Hand-over after the visit to the truck engine builder.

They need a water-cooled turbocharger with an internal wastegate for a six-cylinder, six-litre medium truck diesel. Drivers complain of slow pick-up from low revs. They would take 20,000 a year at 260 euros each, ex works.

**Duty**
- 0.3 kg/s of air at 1.8 bar boost.
- Exhaust at 750 C and up to 2.2 bar ahead of the turbine.
- The wastegate starts to open between 0.7 and 1.5 bar boost and can be set on the finished unit.
- Firing frequency reaches 130 Hz. Nothing hung on the turbocharger may resonate below 150 Hz.

**Room**
- 310 mm along the shaft, 350 mm wide, 240 mm high, 15 kg at most.
- The shaft lies level.

**What it must fit**
- Manifold below: T3 flange, four M10 bolts at 45 x 86 mm, leaning 18 degrees from level.
- Exhaust pipe along the shaft: 4 inch V-band, 102 mm outside, 20 degree flank.
- Air in along the shaft: 4 inch (101.6 mm) hose. Air out sideways: 60 mm hose. The outlet's angle differs by up to 10 degrees between chassis, so we must be able to set it at assembly.
- Oil feed on top, 2 to 5 bar: two M8 at 38.1 mm. Oil drain below: two M8 at 50.8 mm, 16 mm clear bore or more.
- Coolant at both sides: M18 x 1.5.
- The charge pipe has a tapping for a 5 mm hose, and 24 V is available, if we want either.

**Our side**
We have machining, grinding, presswork, welding, heat treatment, balancing and assembly in house. Outside we can call on foundries for iron, steel and light alloys, forges, plastics and rubber moulders, sintering, spring and coating firms, electronics suppliers and fastener stockists.

# The design

**Two bar from a small wheel**

I take 2 bar boost as the design point, a little over the 1.8 bar asked, and 2.5 bar for the exhaust side. Tripling the air's pressure at 75% efficiency takes 1005 x 288 x (3^0.286 - 1) / 0.75 = 142 kJ/kg. A wheel with radial blades gives about 0.8 U², so the rim must run at 421 m/s.

That speed can come from a large slow wheel or a small fast one. A 100 mm wheel would turn at 80,000 rpm, but inertia goes with the fifth power of diameter: (100/82)^5 = 2.7 times that of an 82 mm wheel. The drivers complain of slow pick-up, so I take 82 mm and 98,000 rpm. The eye is 58 mm across, and 0.3 kg/s enters it at roughly 100 m/s. Power is 0.3 x 142 = 43 kW, which at this speed is about 4 N m in the shaft. The turbine wheel is 70 mm at its rim and 60 mm at its exit, with 11 blades.

**Holding the rotor**

Ball bearings would lose less power, but the price decides against them. I use two floating phosphor bronze bushes. Each has at least 0.03 mm of play on its 9.97 mm journal and 0.06 mm in its 16 mm bore, so there are two oil films to damp the shaft. Snap rings hold them lengthwise. A sintered bronze thrust bearing, 4 mm thick, sits between two hardened steel flanges with 0.07 mm of end play. Its five pads have ramps 0.03 mm deep on both faces.

The compressor wheel has no key, which would spoil the balance. A left-hand M6 nut squeezes wheel, seal sleeve and thrust collar against the shaft's shoulder, and running tightens it. Friction on that narrow shoulder, at a mean radius of 4.3 mm, needs 4000 / (0.12 x 4.3) = 7.8 kN. That is about 390 MPa in the M6 thread, against a yield of about 900 MPa for hardened 42CrMo4. The aluminium wheel outgrows the shaft when warm and adds to the pull, which must be worked out before the nut's torque is set.

The centre housing is grey iron. A cored coolant ring surrounds the turbine-side bearing, and a cored room gathers spent oil and empties through a 19 mm drain. A split ring seals each end of the shaft, and a 0.8 mm stainless shield keeps exhaust off the housing.

**Gas round the wheel, and a way in for the flap**

A one-piece turbine housing with its outlet would save a cover, a gasket and six screws. But the bypass port lies 68 mm off the shaft axis and the outlet bore is only 40 mm in radius, so no straight tool could reach the seat. I split the wastegate chamber from its outlet cover. Port and seat can then be machined, and the flap fitted, through the open side.

The port is 22 mm. At 2.5 bar and 750 C it passes roughly 0.11 kg/s, over a third of the flow. A 32 degree swing lifts the flap more than 12 mm at its centre, and 5.5 mm already gives the port's own area.

An electric actuator could use the 24 V, but it adds a motor and electronics beside the exhaust. A spring and a diaphragm on the 5 mm hose cost less. The spring has 4 coils of 2.8 mm wire on a 26.2 mm mean diameter, so 8.7 N/mm. Fitted 17 mm short, it pulls with 148 N. The diaphragm works on about 1,225 mm², so 1.2 bar balances the spring. Exhaust pushing on the flap lowers that to about 0.9 bar if its pressure equals the boost. At the seat the spring leaves 148 x 20.2 / 22 = 136 N, against 95 N from 2.5 bar on the port. Turning the rod end on its thread sets the preload.

The actuator could hang on the cooler compressor housing. That housing must turn at assembly, though, and would take the actuator with it. So the bracket bolts to the turbine housing, which also holds the flap's pivot, and a sheet guard shields the can. The bracket is 2.5 mm stainless 304 on three M8 screws. Its far cheek runs down to the foot as a flange, to stiffen it against the engine's firing.

**An air outlet that can be turned**

Bolts straight through the backplate would fix the outlet in 45 degree steps and swell the plate from 160 to about 190 mm. Instead, four stamped clamp plates with eight M8 bolts grip the backplate's rim. Before they are tightened, the housing turns without steps. At 2 bar the housing is pushed off with π x 80² x 0.2 = 4.0 kN, about 500 N a bolt, which the plates' leverage roughly doubles. The rim stands 0.2 mm proud, so the plates always bear on it. The bolts clamp only 2.2 mm, too short a grip to keep preload unaided, so they carry a thread lock patch.

**Making 20,000 a year**

Turbine housing and cover are sand cast in silicon-molybdenum ductile iron, the centre housing in grey iron. All have 1.2 degrees of draft and about 2 mm of stock on machined faces. The compressor housing is A356 aluminium, gravity die cast round a sand core for its scroll. The compressor wheel is milled from an aged 2618A forging; the turbine wheel is investment cast in Inconel 713C. Can, cap, piston, guard, shield and deflector are drawn sheet. Bracket, lever, gasket and clamp plates are stamped. Thrust bearing and spring seat are sintered; the thrust bearing is then drilled, ground and has its ramps milled. Screws, nuts, rings, dowels and studs are bought, and one M8 x 20 flange screw serves cover, centre flange and bracket, thirteen in all.

**Assembly**

The turbine wheel is welded to the shaft, then the two are hardened, ground and balanced as one. Bearings, shield, rotor, thrust parts, backplate and compressor wheel make the core, which gets a trim balance at speed. The compressor housing is clocked in a fixture and clamped. The turbine housing receives its bush; the flap goes in swung open, the lever is welded on outside, and the cover closes the chamber. The core is then screwed on. Its four flange screws sit 27 mm under the backplate and need a ring spanner. The actuator comes last, and its rod end is set and clipped to the lever.

**Against the brief**

- 0.3 kg/s at 1.8 bar, and quicker pick-up: to be tested. The compressor wheel's bore sees an estimated 170 MPa at 98,000 rpm. Cast A356 in T6 yields at about 185 MPa when cold, and less when hot, which is too little to keep the wheel from bursting. So it is milled from forged 2618A, which yields at about 370 MPa cold and 300 MPa at the compressed air's 150 C, 1.8 times the stress, though this costs more than casting. The bore's fatigue life is still to be calculated.
- Exhaust at 750 C: to be tested on the engine, for creep and cracks. The turbine wheel's blade roots carry an estimated 300 MPa at 98,000 rpm. 316 stainless steel yields at about 120 MPa at 650 C, so the wheel is Inconel 713C, which yields at about 700 MPa at 750 C, 2.3 times the stress. Plain ductile iron is good to about 600 C, so the turbine housing and its cover are a silicon-molybdenum grade, good to about 800 C. Flap, arm and the flap's washer are heat-resistant 310 steel. The spring's 136 N at the seat bends the arm with 136 x 15.5 / 46 = 46 MPa, and 310 yields at about 100 MPa at 750 C. But held at that heat it creeps to fracture within 10,000 hours at under 40 MPa, so the arm must be thicker or of a nickel alloy, unless its loaded hours at 750 C prove few. The cover gasket is 301 spring steel, which goes slack above about 400 C, and must change to a nickel alloy too.
- Exhaust at 2.2 bar, oil at 2 to 5 bar: to be tested, the housing for leaks and the bearings for oil flow.
- Wastegate opening, 0.7 to 1.5 bar: met by calculation at 0.9 to 1.2 bar, and adjustable. The rod end screws on only 3 mm further, which adds about 0.2 bar, so a setting of 1.5 bar needs a stiffer spring.
- No resonance below 150 Hz: to be tested. I estimate 180 Hz for bracket and actuator. Twice the firing frequency can still reach that, so the first samples need a sweep on the engine, and the bracket thicker sheet if it rings.
- Room: met, at 273 mm long, about 316 mm wide and 215 mm high, within 310, 350 and 240 mm. Turning the outlet 10 degrees brings the width to about 331 mm one way, or the height to about 236 mm the other way.
- Mass: about 12.8 kg estimated, to be weighed.
- Connections: met. The air seats are 101.6 and 61 mm, the V-band 102 mm, the oil holes 38.1 and 50.8 mm apart, the drain 19 mm and the coolant threads M18 x 1.5. The manifold flange has 11 mm holes at 45 x 86 mm and leans 18 degrees. The drain's axis passes only about 14 mm from that flange, so its pipe must be steel and bend away.
- Outlet angle: met, without steps, as nothing blocks the 10 degrees either way.
- 260 euros: not costed; castings, wheels and bought parts need quotes before release. Plain bearings, the pneumatic actuator, the sheet and sintered parts and the shared screw serve it. The milled compressor wheel and the nickel turbine wheel work against it.

design.py (build123d, millimetres) builds the pieces and their assembly, and ends with product, the parts list, where each made piece names the folder of its shop programs. Its other words: bodies: what moves as one, the first standing still; joins: how the copies of a body hold; joints: a tree, each at 0 in the pose drawn; holds_by: the pair that keeps a setting, or hand, or load; flexible: thin and springy; stops: copies that meet at the end of a range; loops: pins that close a linkage; springs: their two ends; order: each copy with the way it comes from, and how far; show: about six seconds of the product at work; part_of: the larger machine; in_place: wound, tied or threaded where it sits; yearly: how many are made in a year; spec: the ratings, loads, sizes and flows of such a product; turn: leaves its place by turning; tolerances: datums, sizes and fits that matter, by piece. Part 1 of 2:

FILE: design.py
"""Water-cooled turbocharger with internal wastegate. The shaft is the z axis; the V-band's face is z = 0."""
from functools import cache
from math import copysign, cos, degrees, hypot, pi, radians, sin, sqrt, tan

from build123d import *


CUT = Mode.SUBTRACT
STOCK, DRAFT = 2, 1.2  # on machined faces of castings; degrees
PITCH = {3: 0.5, 5: 0.8, 6: 1, 8: 1.25, 18: 1.5}
M8_FREE = 9
BREAK = 0.3  # chamfer on the cut edges that a hand meets

# Levels along the shaft
Z_COVER, Z_JOINT, Z_TURBINE, Z_FLANGE, Z_BACK, Z_BASE, Z_TOP = 26, 36.5, 133, 141.5, 176, 180, 273

# Outlet cover
VBAND_R, VBAND_LIP, VBAND_FLANK, VBAND_NECK, Z_VBAND = 51, 4, 20, 47, 10  # V-band, 4 inch
NECK_R, EXHAUST_R, Z_SPOT, SPOT_D = 46, 40, 27, 14
COVER_SCREWS = [(-45, -42), (42, -45), (105, -43), (105, 43), (45, 42), (-42, 45)]
GASKET_T, GASKET_BEAD, BEAD_H = 0.4, (0.6, 1.9, 2.6, 3.9), 0.25  # the bead's foot and crest from the inner edge, and its free height
Z_GASKET = Z_JOINT - GASKET_T
COVER_DOWELS, DOWEL_PROUD, DOWEL_FREE = [(-36, 38), (34, -42)], 5, 3.3  # set gasket and cover on the housing, outside the bead

# Turbine housing, in its own frame, which is clocked about the shaft
CLOCK, Z_PARTING, PAD_R, FACE_R = 18, 97, 58, 61
PAD_EDGE = (PAD_R, Z_TURBINE, 40, 240)  # where the centre flange stands clear of the scroll: radius, level, from and to angle
# Scroll rows: angle, radius of the middle, half width, level of the widest line, height above, height below, fullness
TURBINE_SKIN = [(a, r, w, Z_PARTING, h, h, 2.1) for a, r, w, h in [
    (0, 67, 28.5, 40), (-45, 64.5, 27.5, 37.5), (-90, 61, 26, 34.5), (-135, 58.5, 25, 32.5), (-180, 57, 23, 31),
    (-225, 54, 22, 29), (-270, 51, 19, 26), (-315, 48, 16, 21), (-345, 46.5, 14.5, 18)]]
TURBINE_GAS = [(a, r, w, 100, up, down, 2.1) for a, r, w, up, down in [  # A/R 0.9 inch
    (0, 69.8, 17.7, 29, 29), (-45, 68.3, 16.2, 27, 28), (-90, 66.8, 14.7, 25, 27), (-135, 64.8, 13.2, 23, 25), (-180, 62.2, 11.8, 20, 23),
    (-225, 59.5, 10.5, 16, 18), (-270, 56.5, 8, 14, 13), (-320, 53.5, 4.5, 9, 6)]]
INLET_X, INLET_Y, INLET_FLANGE, INLET_PORT, INLET_HOLES, INLET_HOLE_D = 70, 90, (68, 106, 12), (44, 58), (45, 86), 11  # T3 flange
CHAMBER_R, LOBE_X, LOBE_Y, WALL, BOSS_R, Z_ROOF, Z_CEILING = 50.5, 112, 41, 6, 9.5, 105, 65
LOBE_FROM, SCROLL_BLEND, BOSS_BLEND, SEAM = 26, 3, 2.5, (0.9, 0.25)  # the mould's seam: half its width, its height
PAD_X, PAD_BACK, PAD_Y, Z_PAD, Z_NECK = 115, 87, (-63, -36), 51, 72
BRACKET_SCREWS = [(-53, 64), (-55, 87), (16, 80)]  # y, z; the third is in the bush's pad, beside the bracket's flange
SPIGOT_R, Z_SPIGOT, Z_LEDGE, Z_NOZZLE, NOZZLE_R = 40, 121, 120, (99, 112), 56

# Wastegate
GATE_X, SPINDLE_Y, Z_SPINDLE, ARM, LEVER, SWING = 68, 20, 57, 22, 21, 32
PORT_D, SEAT_D, Z_SEAT, FLAP_D, FLAP_T, STEM_D, STEM_L = 22, 32, 63, 28, 3.5, 6, 7.5
GATE_LEAD = 0.8  # chamfers that lead the spindle into its bush and the flap onto its seat
SPINDLE_D, SPINDLE_PLAY, HUB_D, ARM_T, ARM_W = 10, 0.2, 13, 4.6, 13  # 0.13 of the play is left at 650 C
BUSH_D, BUSH_TIGHT, BUSH_HEAD, BUSH_X, BOSS_X, LEVER_X, LEVER_T = 15, 0.05, 18, 88, 90, 127, 4
DOWEL_X, DOWEL_OFF, DOWEL_D, DOWEL_L, Z_DOWEL = 97, 8, 3, 20, 45  # lies across a groove in the bush
DOWELS = [(DOWEL_X, SPINDLE_Y + DOWEL_OFF, Z_DOWEL), *[(x, y, Z_JOINT - DOWEL_PROUD) for x, y in COVER_DOWELS]]
PIN_D, PIN_HEAD, PIN_L, CLIP_D, CLIP_T, EYE_T, EYE_D = 6, (9, 1.5), 12, 5, 0.7, 5, 6.2

# Centre housing
FLANGE_OUTLINE = [(43, -44), (51, -15), (51, 33), (32, 44), (-32, 44), (-51, 33), (-51, -15), (-43, -44)]
FLANGE_SCREWS = [(35, -34), (-35, -34), (41, 26.5), (-41, 26.5)]
BARREL_R, Z_EARS, EAR_R, BACK_SCREWS = 35, 164.5, 8, [(x, y) for x in (-29, 29) for y in (-17, 17)]
OIL_Y, Z_FEED, FEED_PITCH, FEED_TILT, FEED_D, FEED_CONE = 44, 161.5, 38.1, 18, 5, 13  # two-bolt oil feed flange, 1.5 inch
Z_PORTS, WATER_X, WATER_R, WATER_DEPTH = 157.5, 51, 15.5, 22
DRAIN_PITCH, DRAIN_D = 50.8, 19  # two-bolt oil drain flange, 2 inch
JACKET, SUMP, Z_NOSE = (23, 30, 127, 141), (12, 18, 27), 115
PILOT_R, Z_PILOT, CORE_GLAND, SEAT_SPOT = 24, 173, 1.5, 13.5
OILWAY_D, THRUST_FEED_Y, Z_MID_DRAIN = 3, -16.5, 151.5

# Bearings and rotor
BORE_D, JOURNAL_D, OUTER_PLAY, INNER_PLAY, END_PLAY = 16, 10, 0.06, 0.03, 0.07  # the journals' plays are the least; the tolerances add to them
BEARING_L, Z_BEARINGS, SNAP_D, SNAP_T = 9, (132, 156), 16.8, 1
Z_SNAPS = [z + step for z in Z_BEARINGS for step in (-0.15 - SNAP_T, BEARING_L + 0.15)]
Z_SHOULDER, Z_THRUST, THRUST_T, THRUST_R, COLLAR_R, COLLAR_HUB, WELL_R = 167.5, 170, 4, 21, 10, 5.5, 13
THRUST_SCREW_R, THRUST_SCREW_ANGLES, M3_FREE = 17.5, (25, 155, 245), 3.4  # uneven, so that the bearing fits one way only
Z_FLINGER, DEFLECTOR_T, Z_WELL = 175.8, 0.5, 177.2
STUB_D, STUB_PLAY, Z_WELD, Z_SEAL_BOSS, Z_SHAFT_END = 7, 0.02, 114, 122, 226
SOCKET_D, SOCKET_L = 10, 2.5  # centres the turbine wheel on the shaft for welding
NOSE_BORE, SLEEVE_BORE, SEAL_GAP, SEAL_T, SEAL_WIDE, SEAL_DEEP, Z_SEALS = 17, 14, 0.25, 1.5, 1.3, 1.6, (117.5, 178.5)
SLEEVE_SEAL_WIDE, SLEEVE_SEAL_DEEP = 0.7, 1  # the compressor's ring is slim, so that it opens over the sleeve
LEAD_IN = (0.7, 1.2)  # radial, axial: closes a seal ring as it enters its bore
TIP_GAP = 0.5
TURBINE_R, EXDUCER_R, Z_DISC, Z_EXDUCER, Z_HEXAGON, TURBINE_BLADES = 35, 30, 111, 78, 71, 11
WHEEL_R, INDUCER_R, Z_WHEEL, Z_INDUCER, Z_NUT, WHEEL_BLADES = 41, 29, 184, 215, 218, 6
Z_HUB, BACK_CONE = 181, (8, 20, 30)  # the wheel's back swells toward the bore, to relieve it: inner and outer radius, blend
TURBINE_ROUND, SHROUD_ROUND, ROOT_R = 4, 10, 1
# Blades: level where the twist starts and ends, twist in degrees, thickness at root and tip
TURBINE_TWIST, WHEEL_TWIST = (100, Z_EXDUCER, 30, 2.4, 1.4), (191, Z_INDUCER, -28, 1.8, 1.2)
# Balancing cuts, in two planes on each wheel, of a usual size: the balancing machine sets angle and depth for each rotor
TURBINE_CUTS, TURBINE_CUT_DEEP = [(20, 28, -6, 6), (2, 8, -8, 8)], 0.4  # ground patches on back and nose: x from, to; y from, to
WHEEL_CUTS = [(32, Z_WHEEL - 9.4, 20), (9, Z_NUT + 1.3, 6)]  # ball cuts in back and nose: x and z of the middle, diameter
SHIELD_T, SHIELD_SET = 0.8, 0.55

# Backplate and compressor housing
RIM_R, HUB_R, Z_DIFFUSER, SLOT, CORD = 80, 72, (186, 191), (68, 77), 2
ORING_GROOVE, Z_ORING, RIM_LEAD_IN = (2.6, 1.65), 183.2, (0.6, 1.7)  # 18% squeeze, behind a lead-in of 20 degrees
RIM_PROUD = 0.2  # of the housing's base, so that the clamp plates bear on the rim at any tolerance
BASE_R, BOLT_R, BOLT_ANGLES, Z_BOSS, Z_WIDEST = 85, 87, range(-155, 205, 45), 208, 210
INLET_R, BEAD, Z_BEAD, Z_HOSE, MOUTH_R = 50.8, 1.2, 269, 239, 47  # 4 inch hose seat
Z_CONE, Z_THROAT, Z_WEB = 250, 222, 200  # the inlet narrows to the wheel; the casting's web
OUTLET_Y, Z_OUTLET, OUTLET_R, OUTLET_X, AIR_WALL = -66, 219, 30.5, (-102, -130), 4.5  # 60 mm hose seat
COMPRESSOR_SKIN = [(a, r, w, Z_WIDEST, up, down, 2.3) for a, r, w, up, down in [
    (200, 71.5, 10.5, 6, 17), (180, 71.5, 12, 10, 17.5), (135, 72, 15, 16, 18), (90, 71.5, 17.5, 21, 18), (45, 71, 19.5, 24, 18),
    (0, 70, 21, 26, 18), (-45, 69, 23, 28, 18), (-90, 68, 24.5, 30, 19)]]
# Outlet rows: x, y of the middle, then as the scroll's
OUTLET_SKIN = [(-35, -67, 26.5, 212, 30.5, 21.5, 2.2), (-70, OUTLET_Y, 28.3, 216, 29.7, 26, 2.05), (-105, OUTLET_Y, 29.5, Z_OUTLET, 29.5, 29.5, 2)]
PORT_BOSS, Z_PORT_BOSS = (-85, OUTLET_Y), 252.5  # blank, for a boost take-off
OUTLET_WEB = (-87.5, -28, -50, -34)  # fills the gap behind the outlet
BOSS_BLENDS = {-110: 2, -65: 3.5, -20: 1.6, 25: 3, 70: 3}
CLAMP_T, CLAMP_R, CLAMP_SPAN = 2, (73, 96), 29
# Open edges of the hose seat's shoulder, and of the base between the clamp plates: radius, level, from and to angle
HOSE_EDGE = (53.5, Z_HOSE, -50, 235)
BASE_EDGES = [(BASE_R - 0.7, Z_BASE, a + 8, a + BOLT_ANGLES.step - 8) for a in BOLT_ANGLES[3::2]]  # the name pad covers the fourth gap

# Actuator, in its own frame: z along the rod, from the bracket's top; x away from the turbine housing
ROD_X, ROD_SLOPE, ROD_UP = 134, 45, 151
SHEET, CAN_R, CRIMP_R, Z_CRIMP, Z_CAP, RECESS_R, RECESS = 1, 23, 27.5, 26, 49.5, 13.5, 4
GUARD_FOOT, GUARD_R, GUARD_H, GUARD_TURN = 25, 32.5, 43, 15
BARB_TURN, Z_BARB, BARB_D, BARB_L = 90, 39, 6, 20  # for a 5 mm hose from the engine's charge pipe
STUD_Y, STUD_D, STUD_L, STUD_HEAD, STUD_FREE, ROD_D, ROD_HOLE = 15, 5, 12, (9.6, 1.35), 5.5, 6, 8
PISTON_R, Z_CROWN, RUBBER, PLY_T, RIM_BEAD, SQUEEZED = 17.5, 41, 1.1, 0.3, 2, 1.55
SPRING_D, WIRE, COILS, SPRING_FREE, SEAT_T = 29, 2.8, 4, 52, 3  # opens from 1.2 to 2 bar
END_L, END_D, ROD_ENGAGED = 34, 10, 14
BRACKET_T, BRACKET_BEND, BRACKET_Y, SPLAY, TAB_X, TAB_END = 2.5, 3, (31, 35), (0, 8), (-9.5, 10), 6  # pairs of y and splay: near cheek, far cheek
WEB_TOP, NEAR_END, RELIEF_R = -9.5, -38, 2.5  # a round-ended notch below the near cheek relieves the bend
FAR_END, FAR_TAPER = -116, (-5, -28)  # the far cheek runs on to the foot, as a flange against engine vibration: x at its end, z where it starts to taper
WEB_FOOT = [(-31, -43), (-35.5, -73), (-25, -84), (28, -115)]  # y, z

STROKE = 2 * LEVER * sin(radians(SWING / 2))
Z_SKIRT = 2 * SHEET + SEAT_T + STROKE + 0.1
SPRING_FITTED = Z_CROWN - 3 * SHEET - SEAT_T
HOUSING = Rot(0, 0, CLOCK)
SPINDLE = HOUSING * Pos(0, SPINDLE_Y, Z_SPINDLE)
CRANK = SPINDLE * Rot(ROD_SLOPE - SWING / 2, 0, 0)  # the lever points along -y
PIN = ((HOUSING * Rot(ROD_SLOPE, 0, 0)).inverse() * CRANK * Pos(0, -LEVER, 0)).position
SLOPE = Rot(ROD_SLOPE, 0, 0) * Pos(ROD_X, PIN.Y, ROD_UP)  # the rod points at the lever's pin
ACTUATOR, Z_PIN = HOUSING * SLOPE, PIN.Z - ROD_UP
BRACKET_HOLES = [(SLOPE.inverse() * Pos(PAD_X, y, z)).position for y, z in BRACKET_SCREWS]


def polar(r, angle):
    return r * cos(radians(angle)), r * sin(radians(angle))


def outline(points):
    """A face through points (x, y) or (x, y, corner radius)."""
    face = Face(Wire.make_polygon([p[:2] for p in points]))
    for x, y, radius in (p for p in points if len(p) == 3):
        face = face.fillet_2d(radius, [face.vertices().sort_by_distance((x, y, 0))[0]])
    return face if face.normal_at().Z > 0 else -face


def turned(points):
    """The outline (r, z), revolved about z."""
    return Solid.revolve(Plane.XZ * outline(points), 360, Axis.Z)


def ring(inner, outer, z0, z1):
    return turned([(inner, z0), (outer, z0), (outer, z1), (inner, z1)])


def shell(points, t):
    """A drawn wall: t thick to the left of the line (r, z, corner radius on that line), revolved about z."""
    ways = [(Vector(*b[:2]) - Vector(*a[:2])).normalized() for a, b in zip(points, points[1:])]
    other = []
    for p, a, b in zip(points, ways[:1] + ways, ways + ways[-1:]):
        q = Vector(*p[:2]) + Vector(-a.Y - b.Y, a.X + b.X) * t / (1 + a.dot(b))
        other.append((q.X, q.Y, *(r - copysign(t, a.cross(b).Z) for r in p[2:])))
    return turned(points + other[::-1])


def drilled(at, along, d, depth):
    """A hole with the drill's point."""
    return Plane(at, z_dir=along) * turned([(0, 0), (d / 2, 0), (d / 2, depth), (0, depth + 0.18 * d)])


def tapped(at, along, d, depth):
    """A blind thread, drilled two pitches deeper."""
    core = d - PITCH[d]
    return Plane(at, z_dir=along) * turned([(0, 0), (d / 2, 0), (d / 2, depth), (core / 2, depth), (core / 2, depth + 2 * PITCH[d]), (0, depth + 2 * PITCH[d] + 0.18 * core)])


def faces_on(part, plane):
    return part.faces().filter_by(plane).filter_by(lambda face: abs(plane.to_local_coords(face.center()).Z) < 0.01)


def edge_break(r, z, start, end, up=1):
    """What a chamfer takes off a round outer edge between two angles; up is -1 if its face looks down."""
    corner = outline([(r - BREAK - 1, z + up), (r + 1, z + up), (r + 1, z - up * (BREAK + 1))])
    return Rot(0, 0, start) * Solid.revolve(Plane.XZ * corner, end - start, Axis.Z)


def oval(x, y, angle, half, z, up, down, fullness):
    """An upright section about (x, y, z) that lies along angle."""
    bulge = lambda v: copysign(abs(v) ** (2 / fullness), v) if abs(v) > 1e-9 else 0
    turns = [pi + k * pi / 8 for k in range(16)]
    points = [Vector(x, y, z + bulge(sin(t)) * (up if sin(t) > 0 else down)) + Vector(*polar(half * bulge(cos(t)), angle)) for t in turns]
    return Wire([Edge.make_spline(points, periodic=True, parameters=list(range(17)))])


def halved(rows):
    """The rows, and one halfway between each two."""
    return [rows[0]] + [row for a, b in zip(rows, rows[1:]) for row in ([(u + v) / 2 for u, v in zip(a, b)], b)]


def scroll(rows, wall=0):
    """Sections round the shaft."""
    return [oval(*polar(r, a), a, w - wall, z, up - wall, down - wall, n) for a, r, w, z, up, down, n in halved(rows)]


def air_scroll(wall=0):
    """Sections of the compressor's scroll and its outlet."""
    return scroll(COMPRESSOR_SKIN, wall) + [oval(x, y, -90, w - wall, z, up - wall, down - wall, n) for x, y, w, z, up, down, n in halved(OUTLET_SKIN)]


def prism(face, z0, z1):
    return Solid.extrude(Pos(0, 0, z0) * face, (0, 0, z1 - z0))


def drafted(face, z, *ends):
    """The plan at level z, drawn out with draft to the other levels."""
    halves = [Solid.extrude_taper(face, (0, 0, abs(end - z)), DRAFT) for end in ends]
    halves = [Pos(0, 0, z) * (half if end > z else half.mirror(Plane.XY)) for half, end in zip(halves, ends)]
    return halves[0].fuse(*halves[1:]) if halves[1:] else halves[0]


def block(x0, x1, y0, y1, *radius):
    return outline([(x0, y0, *radius), (x1, y0, *radius), (x1, y1, *radius), (x0, y1, *radius)])


def rib(a, b, r):
    """A strip from a to b, with round ends."""
    with BuildSketch() as plan:
        SlotCenterPoint((Vector(a) + Vector(b)) / 2, b, 2 * r)
    return plan.face()


def boss_plans(grow):
    """The three screw bosses that stand out from the chamber's round wall."""
    return [rib((0.6 * x, 0.6 * y), (x, y), BOSS_R + grow) for x, y in COVER_SCREWS[:2] + COVER_SCREWS[5:]]


def lobe_plan(grow, *more):
    """The wastegate's end of the chamber, blended into its screw bosses and into any more faces."""
    with BuildSketch() as plan:
        add([block(LOBE_FROM, LOBE_X + grow, -LOBE_Y - grow, LOBE_Y + grow), *more])
        with Locations(*COVER_SCREWS[2:5]):
            Circle(BOSS_R + grow)
        offset(amount=BOSS_BLEND - grow)
        offset(amount=grow - BOSS_BLEND)
    return plan.face()


def chamber_plan(grow, *more):
    return lobe_plan(grow, Face(Wire.make_circle(CHAMBER_R + grow)), *boss_plans(grow), *more)


def room_outline():
    with BuildSketch() as plan:
        Circle(CHAMBER_R - WALL)
        RectangleRounded(LOBE_X - WALL, 2 * (LOBE_Y - WALL), 12, align=(Align.MIN, Align.CENTER))
        fillet(plan.vertices().filter_by(lambda v: v.X < CHAMBER_R), 8)
    return plan.face()


@cache
def turbine_casting():  # lobe and pads meet the scroll without blends
    """The turbine housing's outside, as cast."""
    wide, high, thick = INLET_FLANGE
    skin, face, bottom = scroll(TURBINE_SKIN), PAD_X + STOCK + 1, Z_JOINT - STOCK
    with BuildPart() as part:
        add(Solid.make_loft(skin))
        add(Solid.make_loft([oval(INLET_X, INLET_Y - thick / 2, 0, INLET_PORT[0] / 2 + WALL, Z_PARTING, *[INLET_PORT[1] / 2 + WALL] * 2, 3), skin[0]]))
        add(turned([(0, Z_PARTING - 4), (PAD_R + 0.8, Z_PARTING - 4), (PAD_R, Z_TURBINE + STOCK), (0, Z_TURBINE + STOCK)]))
        fillet([e for e in part.edges(Select.NEW) if e.center().Z > Z_ROOF + 5], SCROLL_BLEND)
        add(turned([(0, bottom), (CHAMBER_R - 1.3, bottom), (CHAMBER_R, Z_PARTING), (0, Z_PARTING)]))
        fillet(part.edges(Select.NEW), SCROLL_BLEND)
        for plan in boss_plans(0):
            add(drafted(plan, Z_PARTING - 10, bottom))
            fillet([e for e in part.edges(Select.NEW) if e.center().Z > Z_JOINT], BOSS_BLEND)
        neck = drafted(outline([(66, -38), (PAD_BACK + 1, PAD_Y[0] + 4, 6), (PAD_BACK + 14, PAD_Y[0] + 4), (PAD_BACK + 14, -18), (66, -18)]), Z_PARTING, Z_NECK, Z_TURBINE)
        add(neck & Plane.XZ * prism(outline([(60, Z_PAD), (110, Z_PAD), (110, Z_ROOF - 1), (PAD_BACK - 3, Z_ROOF - 0.5, 12), (68, Z_ROOF + 17), (60, Z_ROOF + 17)]), 0, 70))
        fillet(part.edges(Select.NEW), SCROLL_BLEND)
        add(Solid.make_loft([oval(*polar(r + w - 1, a), a, 1 + SEAM[1], z, SEAM[0], SEAM[0], 2) for a, r, w, z, *_ in halved(TURBINE_SKIN)[1:-2]]))
        add(drafted(lobe_plan(0), Z_PARTING, bottom, Z_ROOF - 2))
        add(drafted(block(88, COVER_SCREWS[3][0], LOBE_Y - 3, COVER_SCREWS[3][1] + BOSS_R - 0.5), Z_PARTING, Z_CEILING, Z_ROOF - 3))  # web to the inlet
        for plan, z in ((block(PAD_BACK, face, *PAD_Y), Z_PAD), (block(LOBE_X - WALL, face, SPINDLE_Y - 12, SPINDLE_Y + 12), Z_SPINDLE - 12)):
            pad = drafted(plan, Z_PARTING, z, Z_ROOF)
            add(pad.fillet(5, pad.edges().group_by(Axis.Z)[-1].sort_by(Axis.Y)[:1]))
        flange = drafted(block(INLET_X - wide / 2, INLET_X + wide / 2, INLET_Y - thick, INLET_Y + STOCK + 1), Z_PARTING, Z_PARTING - high / 2, Z_PARTING + high / 2)
        add(flange.fillet(10, flange.edges().filter_by(Axis.Y).filter_by(lambda e: abs(e.center().Z - Z_PARTING) > 1)))
    return part.part

@cache
def turbine_core():
    """Inlet, scroll, nozzle, wheel bore and wastegate chamber as cast, with a print at each opening."""
    gas = scroll(TURBINE_GAS)
    port = [oval(INLET_X, y, 0, INLET_PORT[0] / 2, Z_PARTING, *[INLET_PORT[1] / 2] * 2, 4) for y in (INLET_Y + 25, INLET_Y - 5)]
    bore, (z0, z1) = EXDUCER_R + TIP_GAP - STOCK, Z_NOZZLE
    with BuildPart() as part:
        with BuildSketch(Plane.XY.offset(Z_JOINT - 20)):
            add(room_outline())
        extrude(amount=Z_CEILING - Z_JOINT + 20)
        add(Pos(GATE_X, SPINDLE_Y - ARM) * turned([(0, Z_SEAT - 1.5), (SEAT_D / 2 - 2.5, Z_SEAT - 1.5), (SEAT_D / 2 + 1, Z_CEILING), (0, Z_CEILING)]), mode=CUT)  # the seat, with a 45 degree flank
        with BuildSketch(Plane.YZ.offset(BOSS_X)):
            add(outline([(SPINDLE_Y - 12, Z_CEILING), (SPINDLE_Y - 12, Z_DOWEL, 11), (LOBE_Y, Z_DOWEL), (LOBE_Y, Z_CEILING)]))
        extrude(amount=LOBE_X - BUSH_X, mode=CUT)
        add(turned([(0, Z_CEILING - 1), (43.5, Z_CEILING - 1), (42.5, z0 - 7, 2.8), (36.5, z0 - 7, 2.8), (36, Z_EXDUCER - 6, 2), (bore, Z_EXDUCER - 6), (bore, z0),
                    (NOZZLE_R, z0, 3), (NOZZLE_R, z1, 3), (TURBINE_R - 1.5, z1), (TURBINE_R - 1.5, Z_TURBINE + 20), (0, Z_TURBINE + 20)]))
        add(prism(block(40, 58, 10, 31, 2), z0 - 0.5, z1 + 0.5))  # ends the tongue blunt
        add(Solid.make_loft(gas))
        add(Solid.make_loft([*port, gas[0]], ruled=True))
    return part.part


def turbine_bore():
    """What is turned out of the turbine housing: the spigot's register, the shield's ledge and the wheel's shroud."""
    tip, throat = TURBINE_R + TIP_GAP, EXDUCER_R + TIP_GAP
    return [(SPIGOT_R + 0.8, Z_TURBINE), (SPIGOT_R, Z_TURBINE - 0.8), (SPIGOT_R, Z_LEDGE), (tip + 0.5, Z_LEDGE), (tip + 0.5, Z_NOZZLE[0]), (throat, Z_NOZZLE[0], TURBINE_ROUND), (throat, Z_EXDUCER - 7)]


def in_housing(points):
    return [tuple((HOUSING.inverse() * Pos(*p)).position)[:2] for p in points]


def make_turbine_housing():
    with BuildPart() as part:
        add(turbine_casting())
        add(ring(0, 150, 0, Z_JOINT), mode=CUT)
        chamfer(faces_on(part, Plane.XY.offset(Z_JOINT)).edges(), BREAK)
        add(turbine_core(), mode=CUT)
        add(ring(0, FACE_R, Z_TURBINE, Z_TOP), mode=CUT)
        add(turned([(0, Z_TURBINE), *turbine_bore(), (0, Z_EXDUCER - 7)]), mode=CUT)
        with Locations((PAD_X, 0, Z_PARTING)):
            Box(10, 140, 140, align=(Align.MIN, Align.CENTER, Align.CENTER), mode=CUT)
        with Locations(Plane((INLET_X, INLET_Y, Z_PARTING), x_dir=(1, 0, 0), z_dir=(0, 1, 0))):
            Box(80, 120, 10, align=(Align.CENTER, Align.CENTER, Align.MIN), mode=CUT)
            with GridLocations(*INLET_HOLES, 2, 2):
                Hole(INLET_HOLE_D / 2, INLET_FLANGE[2] + 1)
        add(Pos(GATE_X, SPINDLE_Y - ARM) * ring(0, SEAT_D / 2 + 1, Z_JOINT, Z_SEAT), mode=CUT)
        add(drilled((GATE_X, SPINDLE_Y - ARM, Z_SEAT), (0, 0, 1), PORT_D, 16), mode=CUT)
        add(Pos(0, SPINDLE_Y, Z_SPINDLE) * Plane.YZ.location * turned([(0, BUSH_X - 3), (BUSH_D / 2, BUSH_X - 3), (BUSH_D / 2, PAD_X - 0.7), (BUSH_D / 2 + 0.7, PAD_X), (0, PAD_X)]), mode=CUT)
        add([drilled(at, (0, 0, 1), DOWEL_D, DOWEL_L + 1) for at in DOWELS], mode=CUT)
        add([tapped((x, y, Z_JOINT), (0, 0, 1), 8, 13) for x, y in COVER_SCREWS], mode=CUT)
        add([tapped((x, y, Z_TURBINE), (0, 0, -1), 8, 13) for x, y in in_housing(FLANGE_SCREWS)], mode=CUT)
        add([tapped((PAD_X, y, z), (-1, 0, 0), 8, 20) for y, z in BRACKET_SCREWS], mode=CUT)
        add(edge_break(*PAD_EDGE), mode=CUT)
        inlet, *pads = faces_on(part, Plane.XZ.offset(-INLET_Y)) + faces_on(part, Plane.YZ.offset(PAD_X))
        chamfer(inlet.edges() + [edge for pad in pads for edge in pad.outer_wire().edges()], BREAK)
    return part.part


@cache
def cover_casting():
    with BuildPart() as part:
        add(drafted(chamber_plan(-1, rib(COVER_SCREWS[0], COVER_SCREWS[-1], BOSS_R - 1)), Z_GASKET + STOCK, Z_COVER))
        add(turned([(0, -STOCK), (VBAND_R + STOCK, -STOCK), (VBAND_R + STOCK, Z_VBAND - 3), (NECK_R, Z_VBAND + 3), (NECK_R, Z_COVER, 2.5), (NECK_R + 3, Z_COVER), (NECK_R + 3, Z_COVER + 1), (0, Z_COVER + 1)]))
    return part.part


def vband():
    """The V-band's turned outside."""
    flank = [(r, VBAND_LIP + (VBAND_R - r) * tan(radians(VBAND_FLANK))) for r in (VBAND_R - BREAK, VBAND_NECK)]
    return [(VBAND_R - 0.5, 0), (VBAND_R, 0.5), (VBAND_R, VBAND_LIP - BREAK), *flank, (VBAND_NECK, Z_VBAND + 3)]


def make_outlet_cover():
    with BuildPart() as part:
        add(cover_casting())
        add(turned([(0, 0), *vband(), (60, Z_VBAND + 3), (60, -5), (0, -5)]), mode=CUT)
        add(ring(0, 150, Z_GASKET, Z_TOP), mode=CUT)
        Hole(EXHAUST_R)
        with Locations(*[Plane((x, y, Z_COVER - 1), z_dir=(0, 0, -1)) for x, y in COVER_SCREWS]):
            CounterBoreHole(M8_FREE / 2, SPOT_D / 2, Z_SPOT - Z_COVER + 1)
        add([drilled((x, y, Z_GASKET), (0, 0, -1), DOWEL_FREE, DOWEL_PROUD + 1) for x, y in COVER_DOWELS], mode=CUT)
        mouth, joint = (faces_on(part, Plane.XY.offset(z))[0] for z in (0, Z_GASKET))
        chamfer(mouth.inner_wires()[0].edges() + joint.outer_wire().edges() + joint.inner_wires().sort_by(SortBy.LENGTH)[:2].edges(), BREAK)
    return part.part


def gasket_form(z):
    """A block whose top, at level z, bears the gasket's bead."""
    foot_in, crest_in, crest_out, foot_out = (room_outline().outer_wire().offset_2d(d) for d in GASKET_BEAD)
    outer, inner = (Solid.make_loft([Pos(0, 0, z) * foot, Pos(0, 0, z + BEAD_H) * crest], ruled=True) for foot, crest in ((foot_out, crest_out), (foot_in, crest_in)))
    return prism(block(-80, 140, -80, 80), z - 10, z) + (outer - inner)


def make_cover_gasket():  # the bead is drawn at its free height, and the screws press it flat
    with BuildPart() as part:
        with BuildSketch():
            add(chamber_plan(-1.5))
            add(room_outline(), mode=CUT)
            with Locations(*COVER_SCREWS):
                Circle(M8_FREE / 2, mode=CUT)
            with Locations(*COVER_DOWELS):
                Circle(DOWEL_FREE / 2, mode=CUT)
        extrude(amount=1)
        add(gasket_form(GASKET_T), mode=Mode.INTERSECT)
        add(gasket_form(0), mode=CUT)
    return part.part


def oil_flange(pitch, middle, end):
    """A two-bolt flange's outline: tangents between a middle circle and one round each screw."""
    slope = (middle - end) / (pitch / 2)
    nx, ny = slope, sqrt(1 - slope ** 2)
    tip, top = pitch / 2 + end / nx, middle / ny
    return outline([(tip, 0, end), (0, top, middle), (-tip, 0, end), (0, -top, middle)])


def wedge(y, z0, z1, ends=(-60, 60)):
    """A block that draws away from the centre housing's parting, x = 0."""
    return Plane.YZ * drafted(block(-y, y, z0, z1), 0, *ends)


@cache
def centre_casting():  # the oil flanges meet the barrel without blends
    """The centre housing's outside, as cast."""
    top, spigot, (x, y) = Z_BACK + 5, SPIGOT_R + STOCK, BACK_SCREWS[-1]
    within = lambda edges, z0, z1: [e for e in edges if e.center().X > 0.1 and z0 < e.bounding_box().min.Z < z1]
    barrel = outline([(0, Z_NOSE - 5), (12, Z_NOSE - 5), (25, Z_SPIGOT - STOCK - 1.5), (spigot, Z_SPIGOT - STOCK + 0.5), (spigot, Z_TURBINE), (BARREL_R, Z_TURBINE), (BARREL_R, top), (0, top)])
    flange = prism(outline([(x, y, 7) for x, y in FLANGE_OUTLINE]), Z_SPIGOT, Z_PORTS) & wedge(43.5, Z_TURBINE - STOCK - 1, Z_FLANGE + 1.5, [60])
    ears = prism(block(-x - EAR_R, x + EAR_R, -y - EAR_R - 1, y + EAR_R + 1, EAR_R + 1), Z_PORTS, top + 1) & wedge(y + EAR_R + 0.6, Z_EARS - 0.6, top + 3, [60])
    boss = turned([(0, 0), (WATER_R + 3.7, 0), (WATER_R + 2.7, 44, 2), (WATER_R + 0.7, 46.5, 2), (WATER_R + 0.5, WATER_X + STOCK), (0, WATER_X + STOCK)])
    with BuildPart() as part:
        add(Rot(0, 0, -90) * Solid.revolve(Plane.XZ * barrel, 180, Axis.Z))
        add(ears.fillet(2.5, [e for e in within(ears.edges(), 0, top) if e.center().Z < Z_EARS + 1]))
        fillet(within(part.edges(Select.NEW), 0, Z_BACK), 3)
        add(Plane((0, 0, Z_PORTS), x_dir=(0, 0, -1), z_dir=(1, 0, 0)) * boss)
        fillet(within(part.edges(Select.NEW), 0, top), 3)
        add(flange.fillet(2.5, within(flange.edges(), Z_FLANGE - 1, top)))
        fillet(within(part.edges(Select.NEW), Z_TURBINE + 3, top), 2.5)
        mirror(about=Plane.YZ)
        add(wedge(13, Z_FLANGE - 1, Z_PORTS) & prism(block(-50, 50, -20, 20), Z_SPIGOT, top))
        with BuildSketch(Plane.XZ.offset(12)):
            add(Pos(0, Z_FEED) * Rot(0, 0, FEED_TILT) * oil_flange(FEED_PITCH, 15.2, 8.8))
        extrude(amount=OIL_Y)
        with BuildSketch(Plane.XZ.offset(-12)):
            add(Pos(0, Z_PORTS) * oil_flange(DRAIN_PITCH, 13.5, 8))
        extrude(amount=-OIL_Y)
        add(wedge(OIL_Y + STOCK + 0.5, Z_NOSE - STOCK - 0.3, Z_BACK + STOCK + 0.7), mode=Mode.INTERSECT)
    return part.part


@cache
def oil_core():
    """The room that gathers spent oil, with its print through the drain."""
    inner, outer, wide = SUMP
    sump = outline([(inner, Z_SEAL_BOSS), (outer, Z_SEAL_BOSS), (outer, Z_PORTS - 10.5), (wide, Z_PORTS - 10.5, 3), (wide, Z_PORTS + 10, 3), (outer, Z_PORTS + 10), (outer, Z_THRUST + 1), (inner, Z_THRUST + 1)])
    with BuildPart() as part:
        add(Rot(0, 0, 45) * Solid.revolve(Plane.XZ * sump, 90, Axis.Z))
        add(turned([(0, Z_SEAL_BOSS), (outer - 2, Z_SEAL_BOSS, 2), (outer - 2, Z_SEAL_BOSS + 6.5, 2), (0, Z_SEAL_BOSS + 6.5)]))
        add(Plane((0, 0, Z_PORTS), z_dir=(0, 1, 0)) * ring(0, DRAIN_D / 2 - 1.5, outer + 1, OIL_Y + 25))
    return part.part


@cache
def water_core():
    """The coolant jacket, with a print through each port."""
    inner, outer, z0, z1 = JACKET
    with BuildPart() as part:
        add(turned([(inner, z0, 3), (outer, z0, 3), (outer, z1, 3), (inner, z1, 3)]))
        for side in (-1, 1):
            with BuildSketch(Plane.YZ.offset(side * (inner - 1.5))):
                add(outline([(-9.5, z1 - 5), (9.5, z1 - 5), (9.5, Z_PORTS + 9.5, 9), (-9.5, Z_PORTS + 9.5, 9)]))
            extrude(amount=side * (outer - inner + 3.5))
            add(Plane((0, 0, Z_PORTS), z_dir=(side, 0, 0)) * ring(0, 6.5, inner + 2, WATER_X + 20))
    return part.part


FEED_HOLES = [(x, Z_FEED + z) for x, z in (polar(FEED_PITCH / 2, FEED_TILT + a) for a in (0, 180))]
SLANT_FROM = Vector(0, 5.5 - OIL_Y, Z_FEED)
SLANT = Vector(0, -BORE_D / 2, Z_BEARINGS[0] + BEARING_L / 2) - SLANT_FROM
OILWAYS = [((0, THRUST_FEED_Y, Z_FEED), (0, 1, 0), OILWAY_D, 10),  # to the upper bearing
           (tuple(SLANT_FROM), tuple(SLANT.normalized()), OILWAY_D, SLANT.length + 2),  # to the lower bearing
           ((0, THRUST_FEED_Y, Z_THRUST), (0, 0, -1), OILWAY_D, Z_THRUST - Z_FEED),  # to the thrust bearing
           ((0, SUMP[0] + 1, Z_MID_DRAIN), (0, -1, 0), FEED_D, SUMP[0] - 4)]  # drains the bore


NOSE = [(16, Z_NOSE), (24, Z_SPIGOT), (SPIGOT_R - 0.5, Z_SPIGOT), (SPIGOT_R - 0.03, Z_SPIGOT + 0.5), (SPIGOT_R - 0.03, Z_TURBINE)]
Z_RING_STOP = Z_SEALS[0] + SEAL_T + 0.05  # this step takes the exhaust's push on the seal ring
RING_SEAT = [(NOSE_BORE / 2 + LEAD_IN[0], Z_NOSE), (NOSE_BORE / 2, Z_NOSE + LEAD_IN[1]), (NOSE_BORE / 2, Z_RING_STOP)]
THRUST_SEAT = [(PILOT_R + 0.4, Z_BACK), (PILOT_R, Z_BACK - 0.4), (PILOT_R, Z_PILOT - CORE_GLAND), (THRUST_R, Z_PILOT - CORE_GLAND),
               (THRUST_R, Z_THRUST), (WELL_R, Z_THRUST), (WELL_R, Z_SHOULDER - 0.5)]
THRUST_SCREWS, THRUST_TAP = [polar(THRUST_SCREW_R, angle) for angle in THRUST_SCREW_ANGLES], 7


def make_centre_housing():
    with BuildPart() as part:
        add(centre_casting())
        add([oil_core(), water_core()], mode=CUT)
        add(turned([(0, Z_RING_STOP), *RING_SEAT[::-1], *NOSE, (70, Z_TURBINE), (70, 100), (0, 100)]), mode=CUT)
        add(turned([(0, Z_TOP), (70, Z_TOP), (70, Z_BACK), *THRUST_SEAT, (0, THRUST_SEAT[-1][1])]), mode=CUT)
        Hole(BORE_D / 2, Z_TOP)
        add([ring(0, SNAP_D / 2, z - 0.05, z + SNAP_T + 0.05) for z in Z_SNAPS], mode=CUT)
        for side in (-1, 1):
            add(Plane((0, 0, Z_PORTS), z_dir=(0, side, 0)) * ring(0, 50, OIL_Y, OIL_Y + 5), mode=CUT)
            add(Plane((0, 0, Z_PORTS), z_dir=(side, 0, 0)) * ring(0, 30, WATER_X, WATER_X + 5), mode=CUT)
            add(tapped((side * WATER_X, 0, Z_PORTS), (-side, 0, 0), 18, WATER_DEPTH), mode=CUT)  # M18 x 1.5
            add(tapped((side * DRAIN_PITCH / 2, OIL_Y, Z_PORTS), (0, -1, 0), 8, 12), mode=CUT)
        add([tapped((x, -OIL_Y, z), (0, 1, 0), 8, 12) for x, z in FEED_HOLES], mode=CUT)
        add(Plane((0, -OIL_Y, Z_FEED), z_dir=(0, 1, 0)) * turned([(0, 0), (FEED_CONE / 2, 0), (0, FEED_CONE / 2 / tan(radians(30)))]), mode=CUT)
        add(drilled((0, -OIL_Y, Z_FEED), (0, 1, 0), FEED_D, OIL_Y + THRUST_FEED_Y + 2), mode=CUT)
        add(drilled((0, OIL_Y, Z_PORTS), (0, -1, 0), DRAIN_D, OIL_Y - SUMP[2] + 3), mode=CUT)
        add([drilled(*way) for way in OILWAYS], mode=CUT)
        add([tapped((x, y, Z_THRUST), (0, 0, -1), 3, THRUST_TAP) for x, y in THRUST_SCREWS], mode=CUT)
        add([tapped((x, y, Z_BACK), (0, 0, -1), 5, 8) for x, y in BACK_SCREWS], mode=CUT)
        add([Pos(x, y) * ring(0, M8_FREE / 2, Z_TURBINE, Z_FLANGE) for x, y in FLANGE_SCREWS], mode=CUT)
        add([Pos(x, y) * ring(0, SEAT_SPOT / 2, Z_FLANGE, Z_BACK) for x, y in FLANGE_SCREWS], mode=CUT)
    return part.part


NAME_PAD, TOP_LUG, Z_LUG = block(-6, 15, -95.5, -80, 2), Rot(0, 0, -31) * block(72, 90, -9.5, 9.5, 3), 245


@cache
def compressor_casting():  # the scroll meets its base without a blend
    """The compressor housing as the die forms it; a web across the bore carries the feeder."""
    bottom, top, throat = Z_BASE - STOCK, Z_TOP + STOCK, INDUCER_R + TIP_GAP - 1.5
    (x0, x1), (shoulder, diffuser) = OUTLET_X, (z - 1.5 for z in Z_DIFFUSER)
    with BuildPart() as part:
        add(turned([(0, bottom), (BASE_R - 0.7, bottom), (BASE_R, Z_WIDEST - 3), (BASE_R - 5, Z_WIDEST + 1.5), (INLET_R + 3, Z_WIDEST + 10, 2), (INLET_R + 2, top), (0, top)]))
        add(Solid.make_loft(air_scroll()))
        add(drafted(block(*OUTLET_WEB, 2), Z_BOSS - 2, Z_OUTLET + 2))
        add(Plane((0, OUTLET_Y, Z_OUTLET), z_dir=(-1, 0, 0)) * turned([
            (0, -x0), (OUTLET_R, -x0, 0.6), (OUTLET_R, -x1 - 6), (OUTLET_R + BEAD, -x1 - 4, 2), (OUTLET_R + BEAD, -x1, 2), (0, -x1)]))
        for angle in BOLT_ANGLES:
            add(Rot(0, 0, angle) * Pos(BOLT_R, 0) * Rot(0, 0, 180) * turned([(0, bottom), (7.4, bottom), (8, Z_BOSS, 1.5), (0, Z_BOSS)]))
            if angle in BOSS_BLENDS:
                fillet(part.edges(Select.NEW), BOSS_BLENDS[angle])
        for pad, blend in ((drafted(NAME_PAD, Z_BOSS, Z_BASE + 1), 1.5), (drafted(TOP_LUG, Z_WIDEST + 1, Z_LUG), 2)):
            add(pad.fillet(1.2, pad.edges().group_by(Axis.Z)[-1]))
            fillet(part.edges(Select.NEW), blend)
        add(Pos(*PORT_BOSS) * turned([(0, 240), (9.6, 240), (9, Z_PORT_BOSS, 1.5), (0, Z_PORT_BOSS)]))
        fillet(part.edges(Select.NEW), 1.5)
        with BuildSketch(Plane.XZ.offset(70)):
            add(outline([(-86.3, 208), (-85.8, 191, 6), (-73.2, 191, 6), (-72.7, 208)]))
        extrude(amount=20)
        add(turned([(0, bottom), (RIM_R - 1, bottom), (RIM_R - 1.5, shoulder), (SLOT[0] + 4, shoulder), (SLOT[0] + 4, diffuser), (0, diffuser)]), mode=CUT)
        add(turned([(0, Z_WEB), (throat - 0.2, Z_WEB, 3), (throat + 0.4, Z_THROAT, 20), (MOUTH_R - 0.7, Z_CONE, 20), (MOUTH_R, top), (0, top)]), mode=CUT)
    return part.part


@cache
def air_core():
    """Diffuser slot, scroll and outlet, with their prints."""
    with BuildPart() as part:
        add(Solid.make_loft(air_scroll(AIR_WALL)[1:]))
        add(turned([(SLOT[0], Z_BASE - 12), (SLOT[1], Z_BASE - 12), (SLOT[1], Z_WIDEST - 5, 4), (SLOT[0], Z_WIDEST - 5, 4)]))
        add(Plane((0, OUTLET_Y, Z_OUTLET), z_dir=(-1, 0, 0)) * ring(0, OUTLET_R - AIR_WALL, -OUTLET_X[0], 20 - OUTLET_X[1]))
        add(Pos(*polar(BOLT_R, BOLT_ANGLES[1])) * turned([(0, Z_BASE), (8, Z_BASE), (8, Z_BASE + 21, 5), (0, Z_BASE + 21)]), mode=CUT)  # keeps a wall over the bolt's hole
    return part.part

def make_compressor_housing():
    throat, (z0, z1) = INDUCER_R + TIP_GAP, Z_DIFFUSER
    with BuildPart() as part:
        add(compressor_casting())
        add(air_core(), mode=CUT)
        add(turned([(0, Z_BACK), (110, Z_BACK), (110, Z_BASE), (RIM_R + RIM_LEAD_IN[0], Z_BASE), (RIM_R, Z_BASE + RIM_LEAD_IN[1]), (RIM_R, z0), (SLOT[0] + 3, z0), (SLOT[0] + 3, z1),
                    (throat, z1, SHROUD_ROUND), (throat, Z_THROAT + 4), (0, Z_THROAT + 4)]), mode=CUT)
        add(turned([(MOUTH_R - 1, Z_TOP - 1 - BREAK), (MOUTH_R + BREAK, Z_TOP), (INLET_R + BEAD - 0.8, Z_TOP), (INLET_R + BEAD, Z_TOP - 0.8),
                    (INLET_R + BEAD, Z_BEAD + BREAK), (INLET_R + BEAD - BREAK, Z_BEAD), (INLET_R, Z_BEAD), (INLET_R, Z_HOSE),
                    (INLET_R + 12, Z_HOSE), (INLET_R + 12, Z_TOP + 5), (MOUTH_R - 1, Z_TOP + 5)]), mode=CUT)
        add([edge_break(*HOSE_EDGE), *[edge_break(*edge, up=-1) for edge in BASE_EDGES]], mode=CUT)
        add([tapped((*polar(BOLT_R, angle), Z_BASE), (0, 0, 1), 8, 13.5) for angle in BOLT_ANGLES], mode=CUT)
    return part.part


def clamp_outline():
    inner, outer = CLAMP_R
    with BuildSketch() as plan:
        Circle(outer)
        Circle(inner, mode=CUT)
        add(outline([(0, 0), polar(2 * outer, -CLAMP_SPAN), polar(2 * outer, CLAMP_SPAN)]), mode=Mode.INTERSECT)
        fillet(plan.vertices().filter_by(lambda v: abs(v.Y) > 1), 7)
    return plan.face()


CLAMP_HOLES = [polar(BOLT_R, side * BOLT_ANGLES.step / 2) for side in (-1, 1)]


def make_clamp_plate():
    with BuildPart() as part:
        with BuildSketch():
            add(clamp_outline())
            with Locations(*CLAMP_HOLES):
                Circle(M8_FREE / 2, mode=CUT)
        extrude(amount=CLAMP_T)
    return part.part


Z_RECESS, Z_CLAMP_FACE = Z_WHEEL - TIP_GAP, Z_BASE - RIM_PROUD
WHEEL_BACK = [(BACK_CONE[1], Z_WHEEL, BACK_CONE[2]), (BACK_CONE[0], Z_HUB)]
RECESS_FLOOR = [(WHEEL_R + 1, Z_RECESS), *[(r, z - TIP_GAP, *blend) for r, z, *blend in WHEEL_BACK]]
BACKPLATE_POCKET = [(48 - BREAK, Z_BACK), (48, Z_BACK + BREAK), (49, Z_BASE + 1, 2), (HUB_R - 7, Z_BASE + 1, 2), (HUB_R - 6, Z_BACK + BREAK), (HUB_R - 6 + BREAK, Z_BACK)]  # cast with its chamfers
BACKPLATE_WELL = [(SLEEVE_BORE / 2, Z_WELL + LEAD_IN[1]), (SLEEVE_BORE / 2 + LEAD_IN[0], Z_WELL), (THRUST_R + 0.3, Z_WELL), (THRUST_R + 0.3, Z_PILOT)]
PILOT = [(PILOT_R - 0.4, Z_PILOT), (PILOT_R - 0.03, Z_PILOT + 0.4), (PILOT_R - 0.03, Z_BACK)]  # its end squeezes the core's O-ring


def make_backplate():
    rim, (wide, deep) = RIM_R - 0.05, ORING_GROOVE
    with BuildPart() as part:
        add(turned([*BACKPLATE_WELL, *PILOT, *BACKPLATE_POCKET, (HUB_R, Z_BACK), (HUB_R, Z_CLAMP_FACE), (rim, Z_CLAMP_FACE),
                    (rim, Z_DIFFUSER[0]), (WHEEL_R + 1, Z_DIFFUSER[0]), *RECESS_FLOOR, (SLEEVE_BORE / 2, Z_HUB - TIP_GAP)]))
        chamfer([faces_on(part, Plane.XY.offset(z)).edges().sort_by(SortBy.RADIUS)[-1] for z in (Z_BACK, Z_CLAMP_FACE)], BREAK)
        add(ring(RIM_R - deep, RIM_R, Z_ORING - wide / 2, Z_ORING + wide / 2), mode=CUT)
        with Locations(*[(x, y, Z_RECESS) for x, y in BACK_SCREWS]):
            CounterSinkHole(2.75, 5.7, counter_sink_angle=90)
    return part.part


def twist_at(twist, z):
    start, end, angle = twist[:3]
    return angle * max((z - start) / (end - start), 0) ** 2


def twisted(twist, z0, z1, plan):
    """A loft through plan(z), which turns with the blades."""
    levels = [z0 + (z1 - z0) * k / 10 for k in range(11)]
    return Solid.make_loft([Pos(0, 0, z) * Rot(0, 0, twist_at(twist, z)) * Wire.make_polygon(plan(z)) for z in levels])


def blade(twist, z0, z1, reach):
    """A blade whose fibres are radial; it keeps its thickness where it leans."""
    def plan(z):
        lean = radians(twist_at(twist, z + 0.5) - twist_at(twist, z - 0.5))
        root, tip = twist[3] / 2, twist[4] / 2 * hypot(1, lean * 25)
        return [(5, -root), (reach, -tip), (reach, tip), (5, root)]
    return twisted(twist, z0, z1, plan)


def past_tips(rim, eye, z_rim, z_end, radius):
    """What lies outside a wheel: beyond its rim, and beyond the hollow that follows the housing's shroud from level z_rim to the eye."""
    back = z_rim + copysign(20, z_rim - z_end)
    shroud = turned([(eye, z_rim, radius), (60, z_rim), (60, z_end), (eye, z_end)])
    return [shroud, ring(rim, 60, back, z_end)]


@cache
def turbine_blades():
    """Hub and blades, before they are trimmed."""
    with BuildPart() as part:
        add(turned([(0, Z_EXDUCER - 2), (9.5, Z_EXDUCER - 2), (10.5, Z_DISC - 3.5, 20), (TURBINE_R + 8, Z_DISC - 1.2), (TURBINE_R + 8, Z_DISC), (0, Z_DISC)]))
        with PolarLocations(0, TURBINE_BLADES):
            add(blade(TURBINE_TWIST, Z_EXDUCER, Z_DISC - 1, TURBINE_R + 3))
        fillet(part.edges(Select.NEW), ROOT_R)
    return part.part


SOCKET, PLUG_R, Z_PLUG = [(SOCKET_D / 2, Z_WELD), (SOCKET_D / 2, Z_WELD + SOCKET_L, 0.5)], (SOCKET_D - 0.01) / 2, Z_WELD + SOCKET_L - 0.5


def turbine_blank(stock=0):
    boss = NOSE_BORE / 2 - SEAL_GAP
    with BuildPart() as part:
        add(turbine_blades())
        add(turned([(0, Z_DISC - 1), (boss + 2, Z_DISC - 1), (boss + 2, Z_DISC), (boss, Z_DISC, 1), (boss, Z_WELD), (PLUG_R, Z_WELD), (PLUG_R, Z_PLUG), (0, Z_PLUG)]))
        with BuildSketch(Plane.XY.offset(Z_HEXAGON)):  # holds the rotor while the nose nut is tightened
            RegularPolygon(6.5, 6, major_radius=False)
        extrude(amount=Z_EXDUCER - Z_HEXAGON)
        for waste in past_tips(TURBINE_R + stock, EXDUCER_R + stock, Z_NOZZLE[0] + TIP_GAP - stock, Z_EXDUCER - 5, TURBINE_ROUND + TIP_GAP - stock):
            add(waste, mode=CUT)
    return part.part


def make_turbine_wheel():
    with BuildPart() as part:
        add(turbine_blank())
        add([prism(block(*patch), z - TURBINE_CUT_DEEP, z + TURBINE_CUT_DEEP) for patch, z in zip(TURBINE_CUTS, (Z_DISC, Z_HEXAGON))], mode=CUT)
    return part.part


@cache
def compressor_blades():
    """Hub, six full blades and six splitters, before they are trimmed."""
    full, splitter = (blade(WHEEL_TWIST, Z_WHEEL + 0.5, z, WHEEL_R + 3) for z in (Z_INDUCER, Z_INDUCER - 9))
    with BuildPart() as part:
        add(turned([(0, Z_HUB - 2), (WHEEL_R + 8, Z_HUB - 2), (WHEEL_R + 8, Z_WHEEL + 1.2), (9.2, Z_WHEEL + 3, 23), (7.5, Z_NUT + 2), (0, Z_NUT + 2)]))
        with PolarLocations(0, WHEEL_BLADES):
            add([full, Rot(0, 0, 180 / WHEEL_BLADES) * splitter])
        fillet(part.edges(Select.NEW), ROOT_R)
    return part.part


def compressor_blank(stock=0):
    with BuildPart() as part:
        add(compressor_blades())
        add(turned([(r, z - stock, *blend) for r, z, *blend in [(60, Z_WHEEL), *WHEEL_BACK, (0, Z_HUB)]] + [(0, Z_NUT + stock), (60, Z_NUT + stock)]), mode=Mode.INTERSECT)
        for waste in past_tips(WHEEL_R + stock, INDUCER_R + stock, Z_DIFFUSER[1] - TIP_GAP + stock, Z_NUT + 5, SHROUD_ROUND + TIP_GAP - stock):
            add(waste, mode=CUT)
    return part.part


def make_compressor_wheel():
    with BuildPart() as part:
        add(compressor_blank())
        Hole(STUB_D / 2, Z_TOP)
        for x, z, d in WHEEL_CUTS:
            with Locations((x, 0, z)):
                Sphere(d / 2, rotation=(90, 0, 0), mode=CUT)
    return part.part


def seal_groove(bore, deep, z):
    return ring(bore / 2 - deep, bore / 2, z - 0.05, z + SEAL_T + 0.05)


def shaft_profile(stock=0):
    boss, land, journal, stub = NOSE_BORE / 2 - SEAL_GAP, BORE_D / 2 - SEAL_GAP, (JOURNAL_D - INNER_PLAY) / 2 + stock, (STUB_D - STUB_PLAY) / 2 + stock
    return [(2.3, Z_SHAFT_END), (3, Z_SHAFT_END - 0.7), (3, Z_NUT - 3), (stub, Z_NUT - 4), (stub, Z_SHOULDER + stock), (journal, Z_SHOULDER + stock),
            (journal, Z_SEAL_BOSS + 6), (land, Z_SEAL_BOSS + 2), (land, Z_SEALS[0] + 1), (boss, Z_SEALS[0] + 0.5), (boss, Z_WELD)]


def make_shaft():
    with BuildPart() as part:
        add(turned([(0, Z_SHAFT_END), *shaft_profile(), *SOCKET, (0, Z_WELD + SOCKET_L)]))
        add(seal_groove(NOSE_BORE, SEAL_DEEP, Z_SEALS[0]), mode=CUT)
    return part.part


BEARING_GROOVE, BEARING_HOLE = (4, 0.5), 1.5


def make_journal_bearing():
    outer, (wide, deep) = (BORE_D - OUTER_PLAY) / 2, BEARING_GROOVE
    with BuildPart() as part:
        add(ring(JOURNAL_D / 2, outer, 0, BEARING_L))
        add(ring(outer - deep, outer, (BEARING_L - wide) / 2, (BEARING_L + wide) / 2), mode=CUT)
        with Locations((0, 0, BEARING_L / 2)), PolarLocations(0, 3):
            Cylinder(BEARING_HOLE / 2, BORE_D, rotation=(0, 90, 0), mode=CUT)
    return part.part


Z_COLLAR = (Z_THRUST - END_PLAY / 2, Z_THRUST + THRUST_T + END_PLAY / 2)
QUENCH_R = 0.6  # inside corners of hardened pieces


def make_thrust_collar():
    with BuildPart() as part:
        add(ring(STUB_D / 2, COLLAR_R, Z_SHOULDER, Z_COLLAR[0]))
        add(ring(STUB_D / 2, COLLAR_HUB, *Z_COLLAR))
        fillet(part.edges().filter_by(GeomType.CIRCLE).group_by(Axis.Z)[1].sort_by(SortBy.RADIUS)[0], QUENCH_R)
    return part.part


def make_seal_sleeve():
    with BuildPart() as part:
        add(ring(STUB_D / 2, COLLAR_R, Z_COLLAR[1], Z_FLINGER))
        add(ring(STUB_D / 2, SLEEVE_BORE / 2 - SEAL_GAP, Z_FLINGER, Z_HUB))
        fillet(part.edges().filter_by(GeomType.CIRCLE).group_by(Axis.Z)[1].sort_by(SortBy.RADIUS)[0], QUENCH_R)
        add(seal_groove(SLEEVE_BORE, SLEEVE_SEAL_DEEP, Z_SEALS[1]), mode=CUT)
    return part.part


THRUST_BORE, THRUST_SLOT, SLOT_ANGLES = 6.3, (9, 2), range(-90, 270, 72)  # the slots end under collar and sleeve, and so hold the oil's pressure
RAMP_DEEP, RAMP_ARC = 0.03, 54  # each pad rises from its slot the way that the rotor turns
THRUST_OILWAY, BALL_D, BALL_Y = 1.95, 2, -19.5  # a ball shuts the drilling's outer end


def thrust_outline():
    """A disc with a notch through which oil falls to the drain."""
    with BuildSketch() as plan:
        Circle(THRUST_R - 0.1)
        with Locations((0, THRUST_R)):
            RectangleRounded(16, 20, 3, mode=CUT)
    return plan.face()


def thrust_opening():
    """The bore, which leads oil round to the five slots that part the pads."""
    reach, wide = THRUST_SLOT
    with BuildSketch() as plan:
        Circle(THRUST_BORE)
        add([rib((0, 0), polar(reach - wide / 2, angle), wide / 2) for angle in SLOT_ANGLES])
        fillet(plan.vertices().filter_by(lambda v: hypot(v.X, v.Y) < THRUST_BORE + 0.1 and abs(v.Y) > 0.1), 0.6)
    return plan.face()
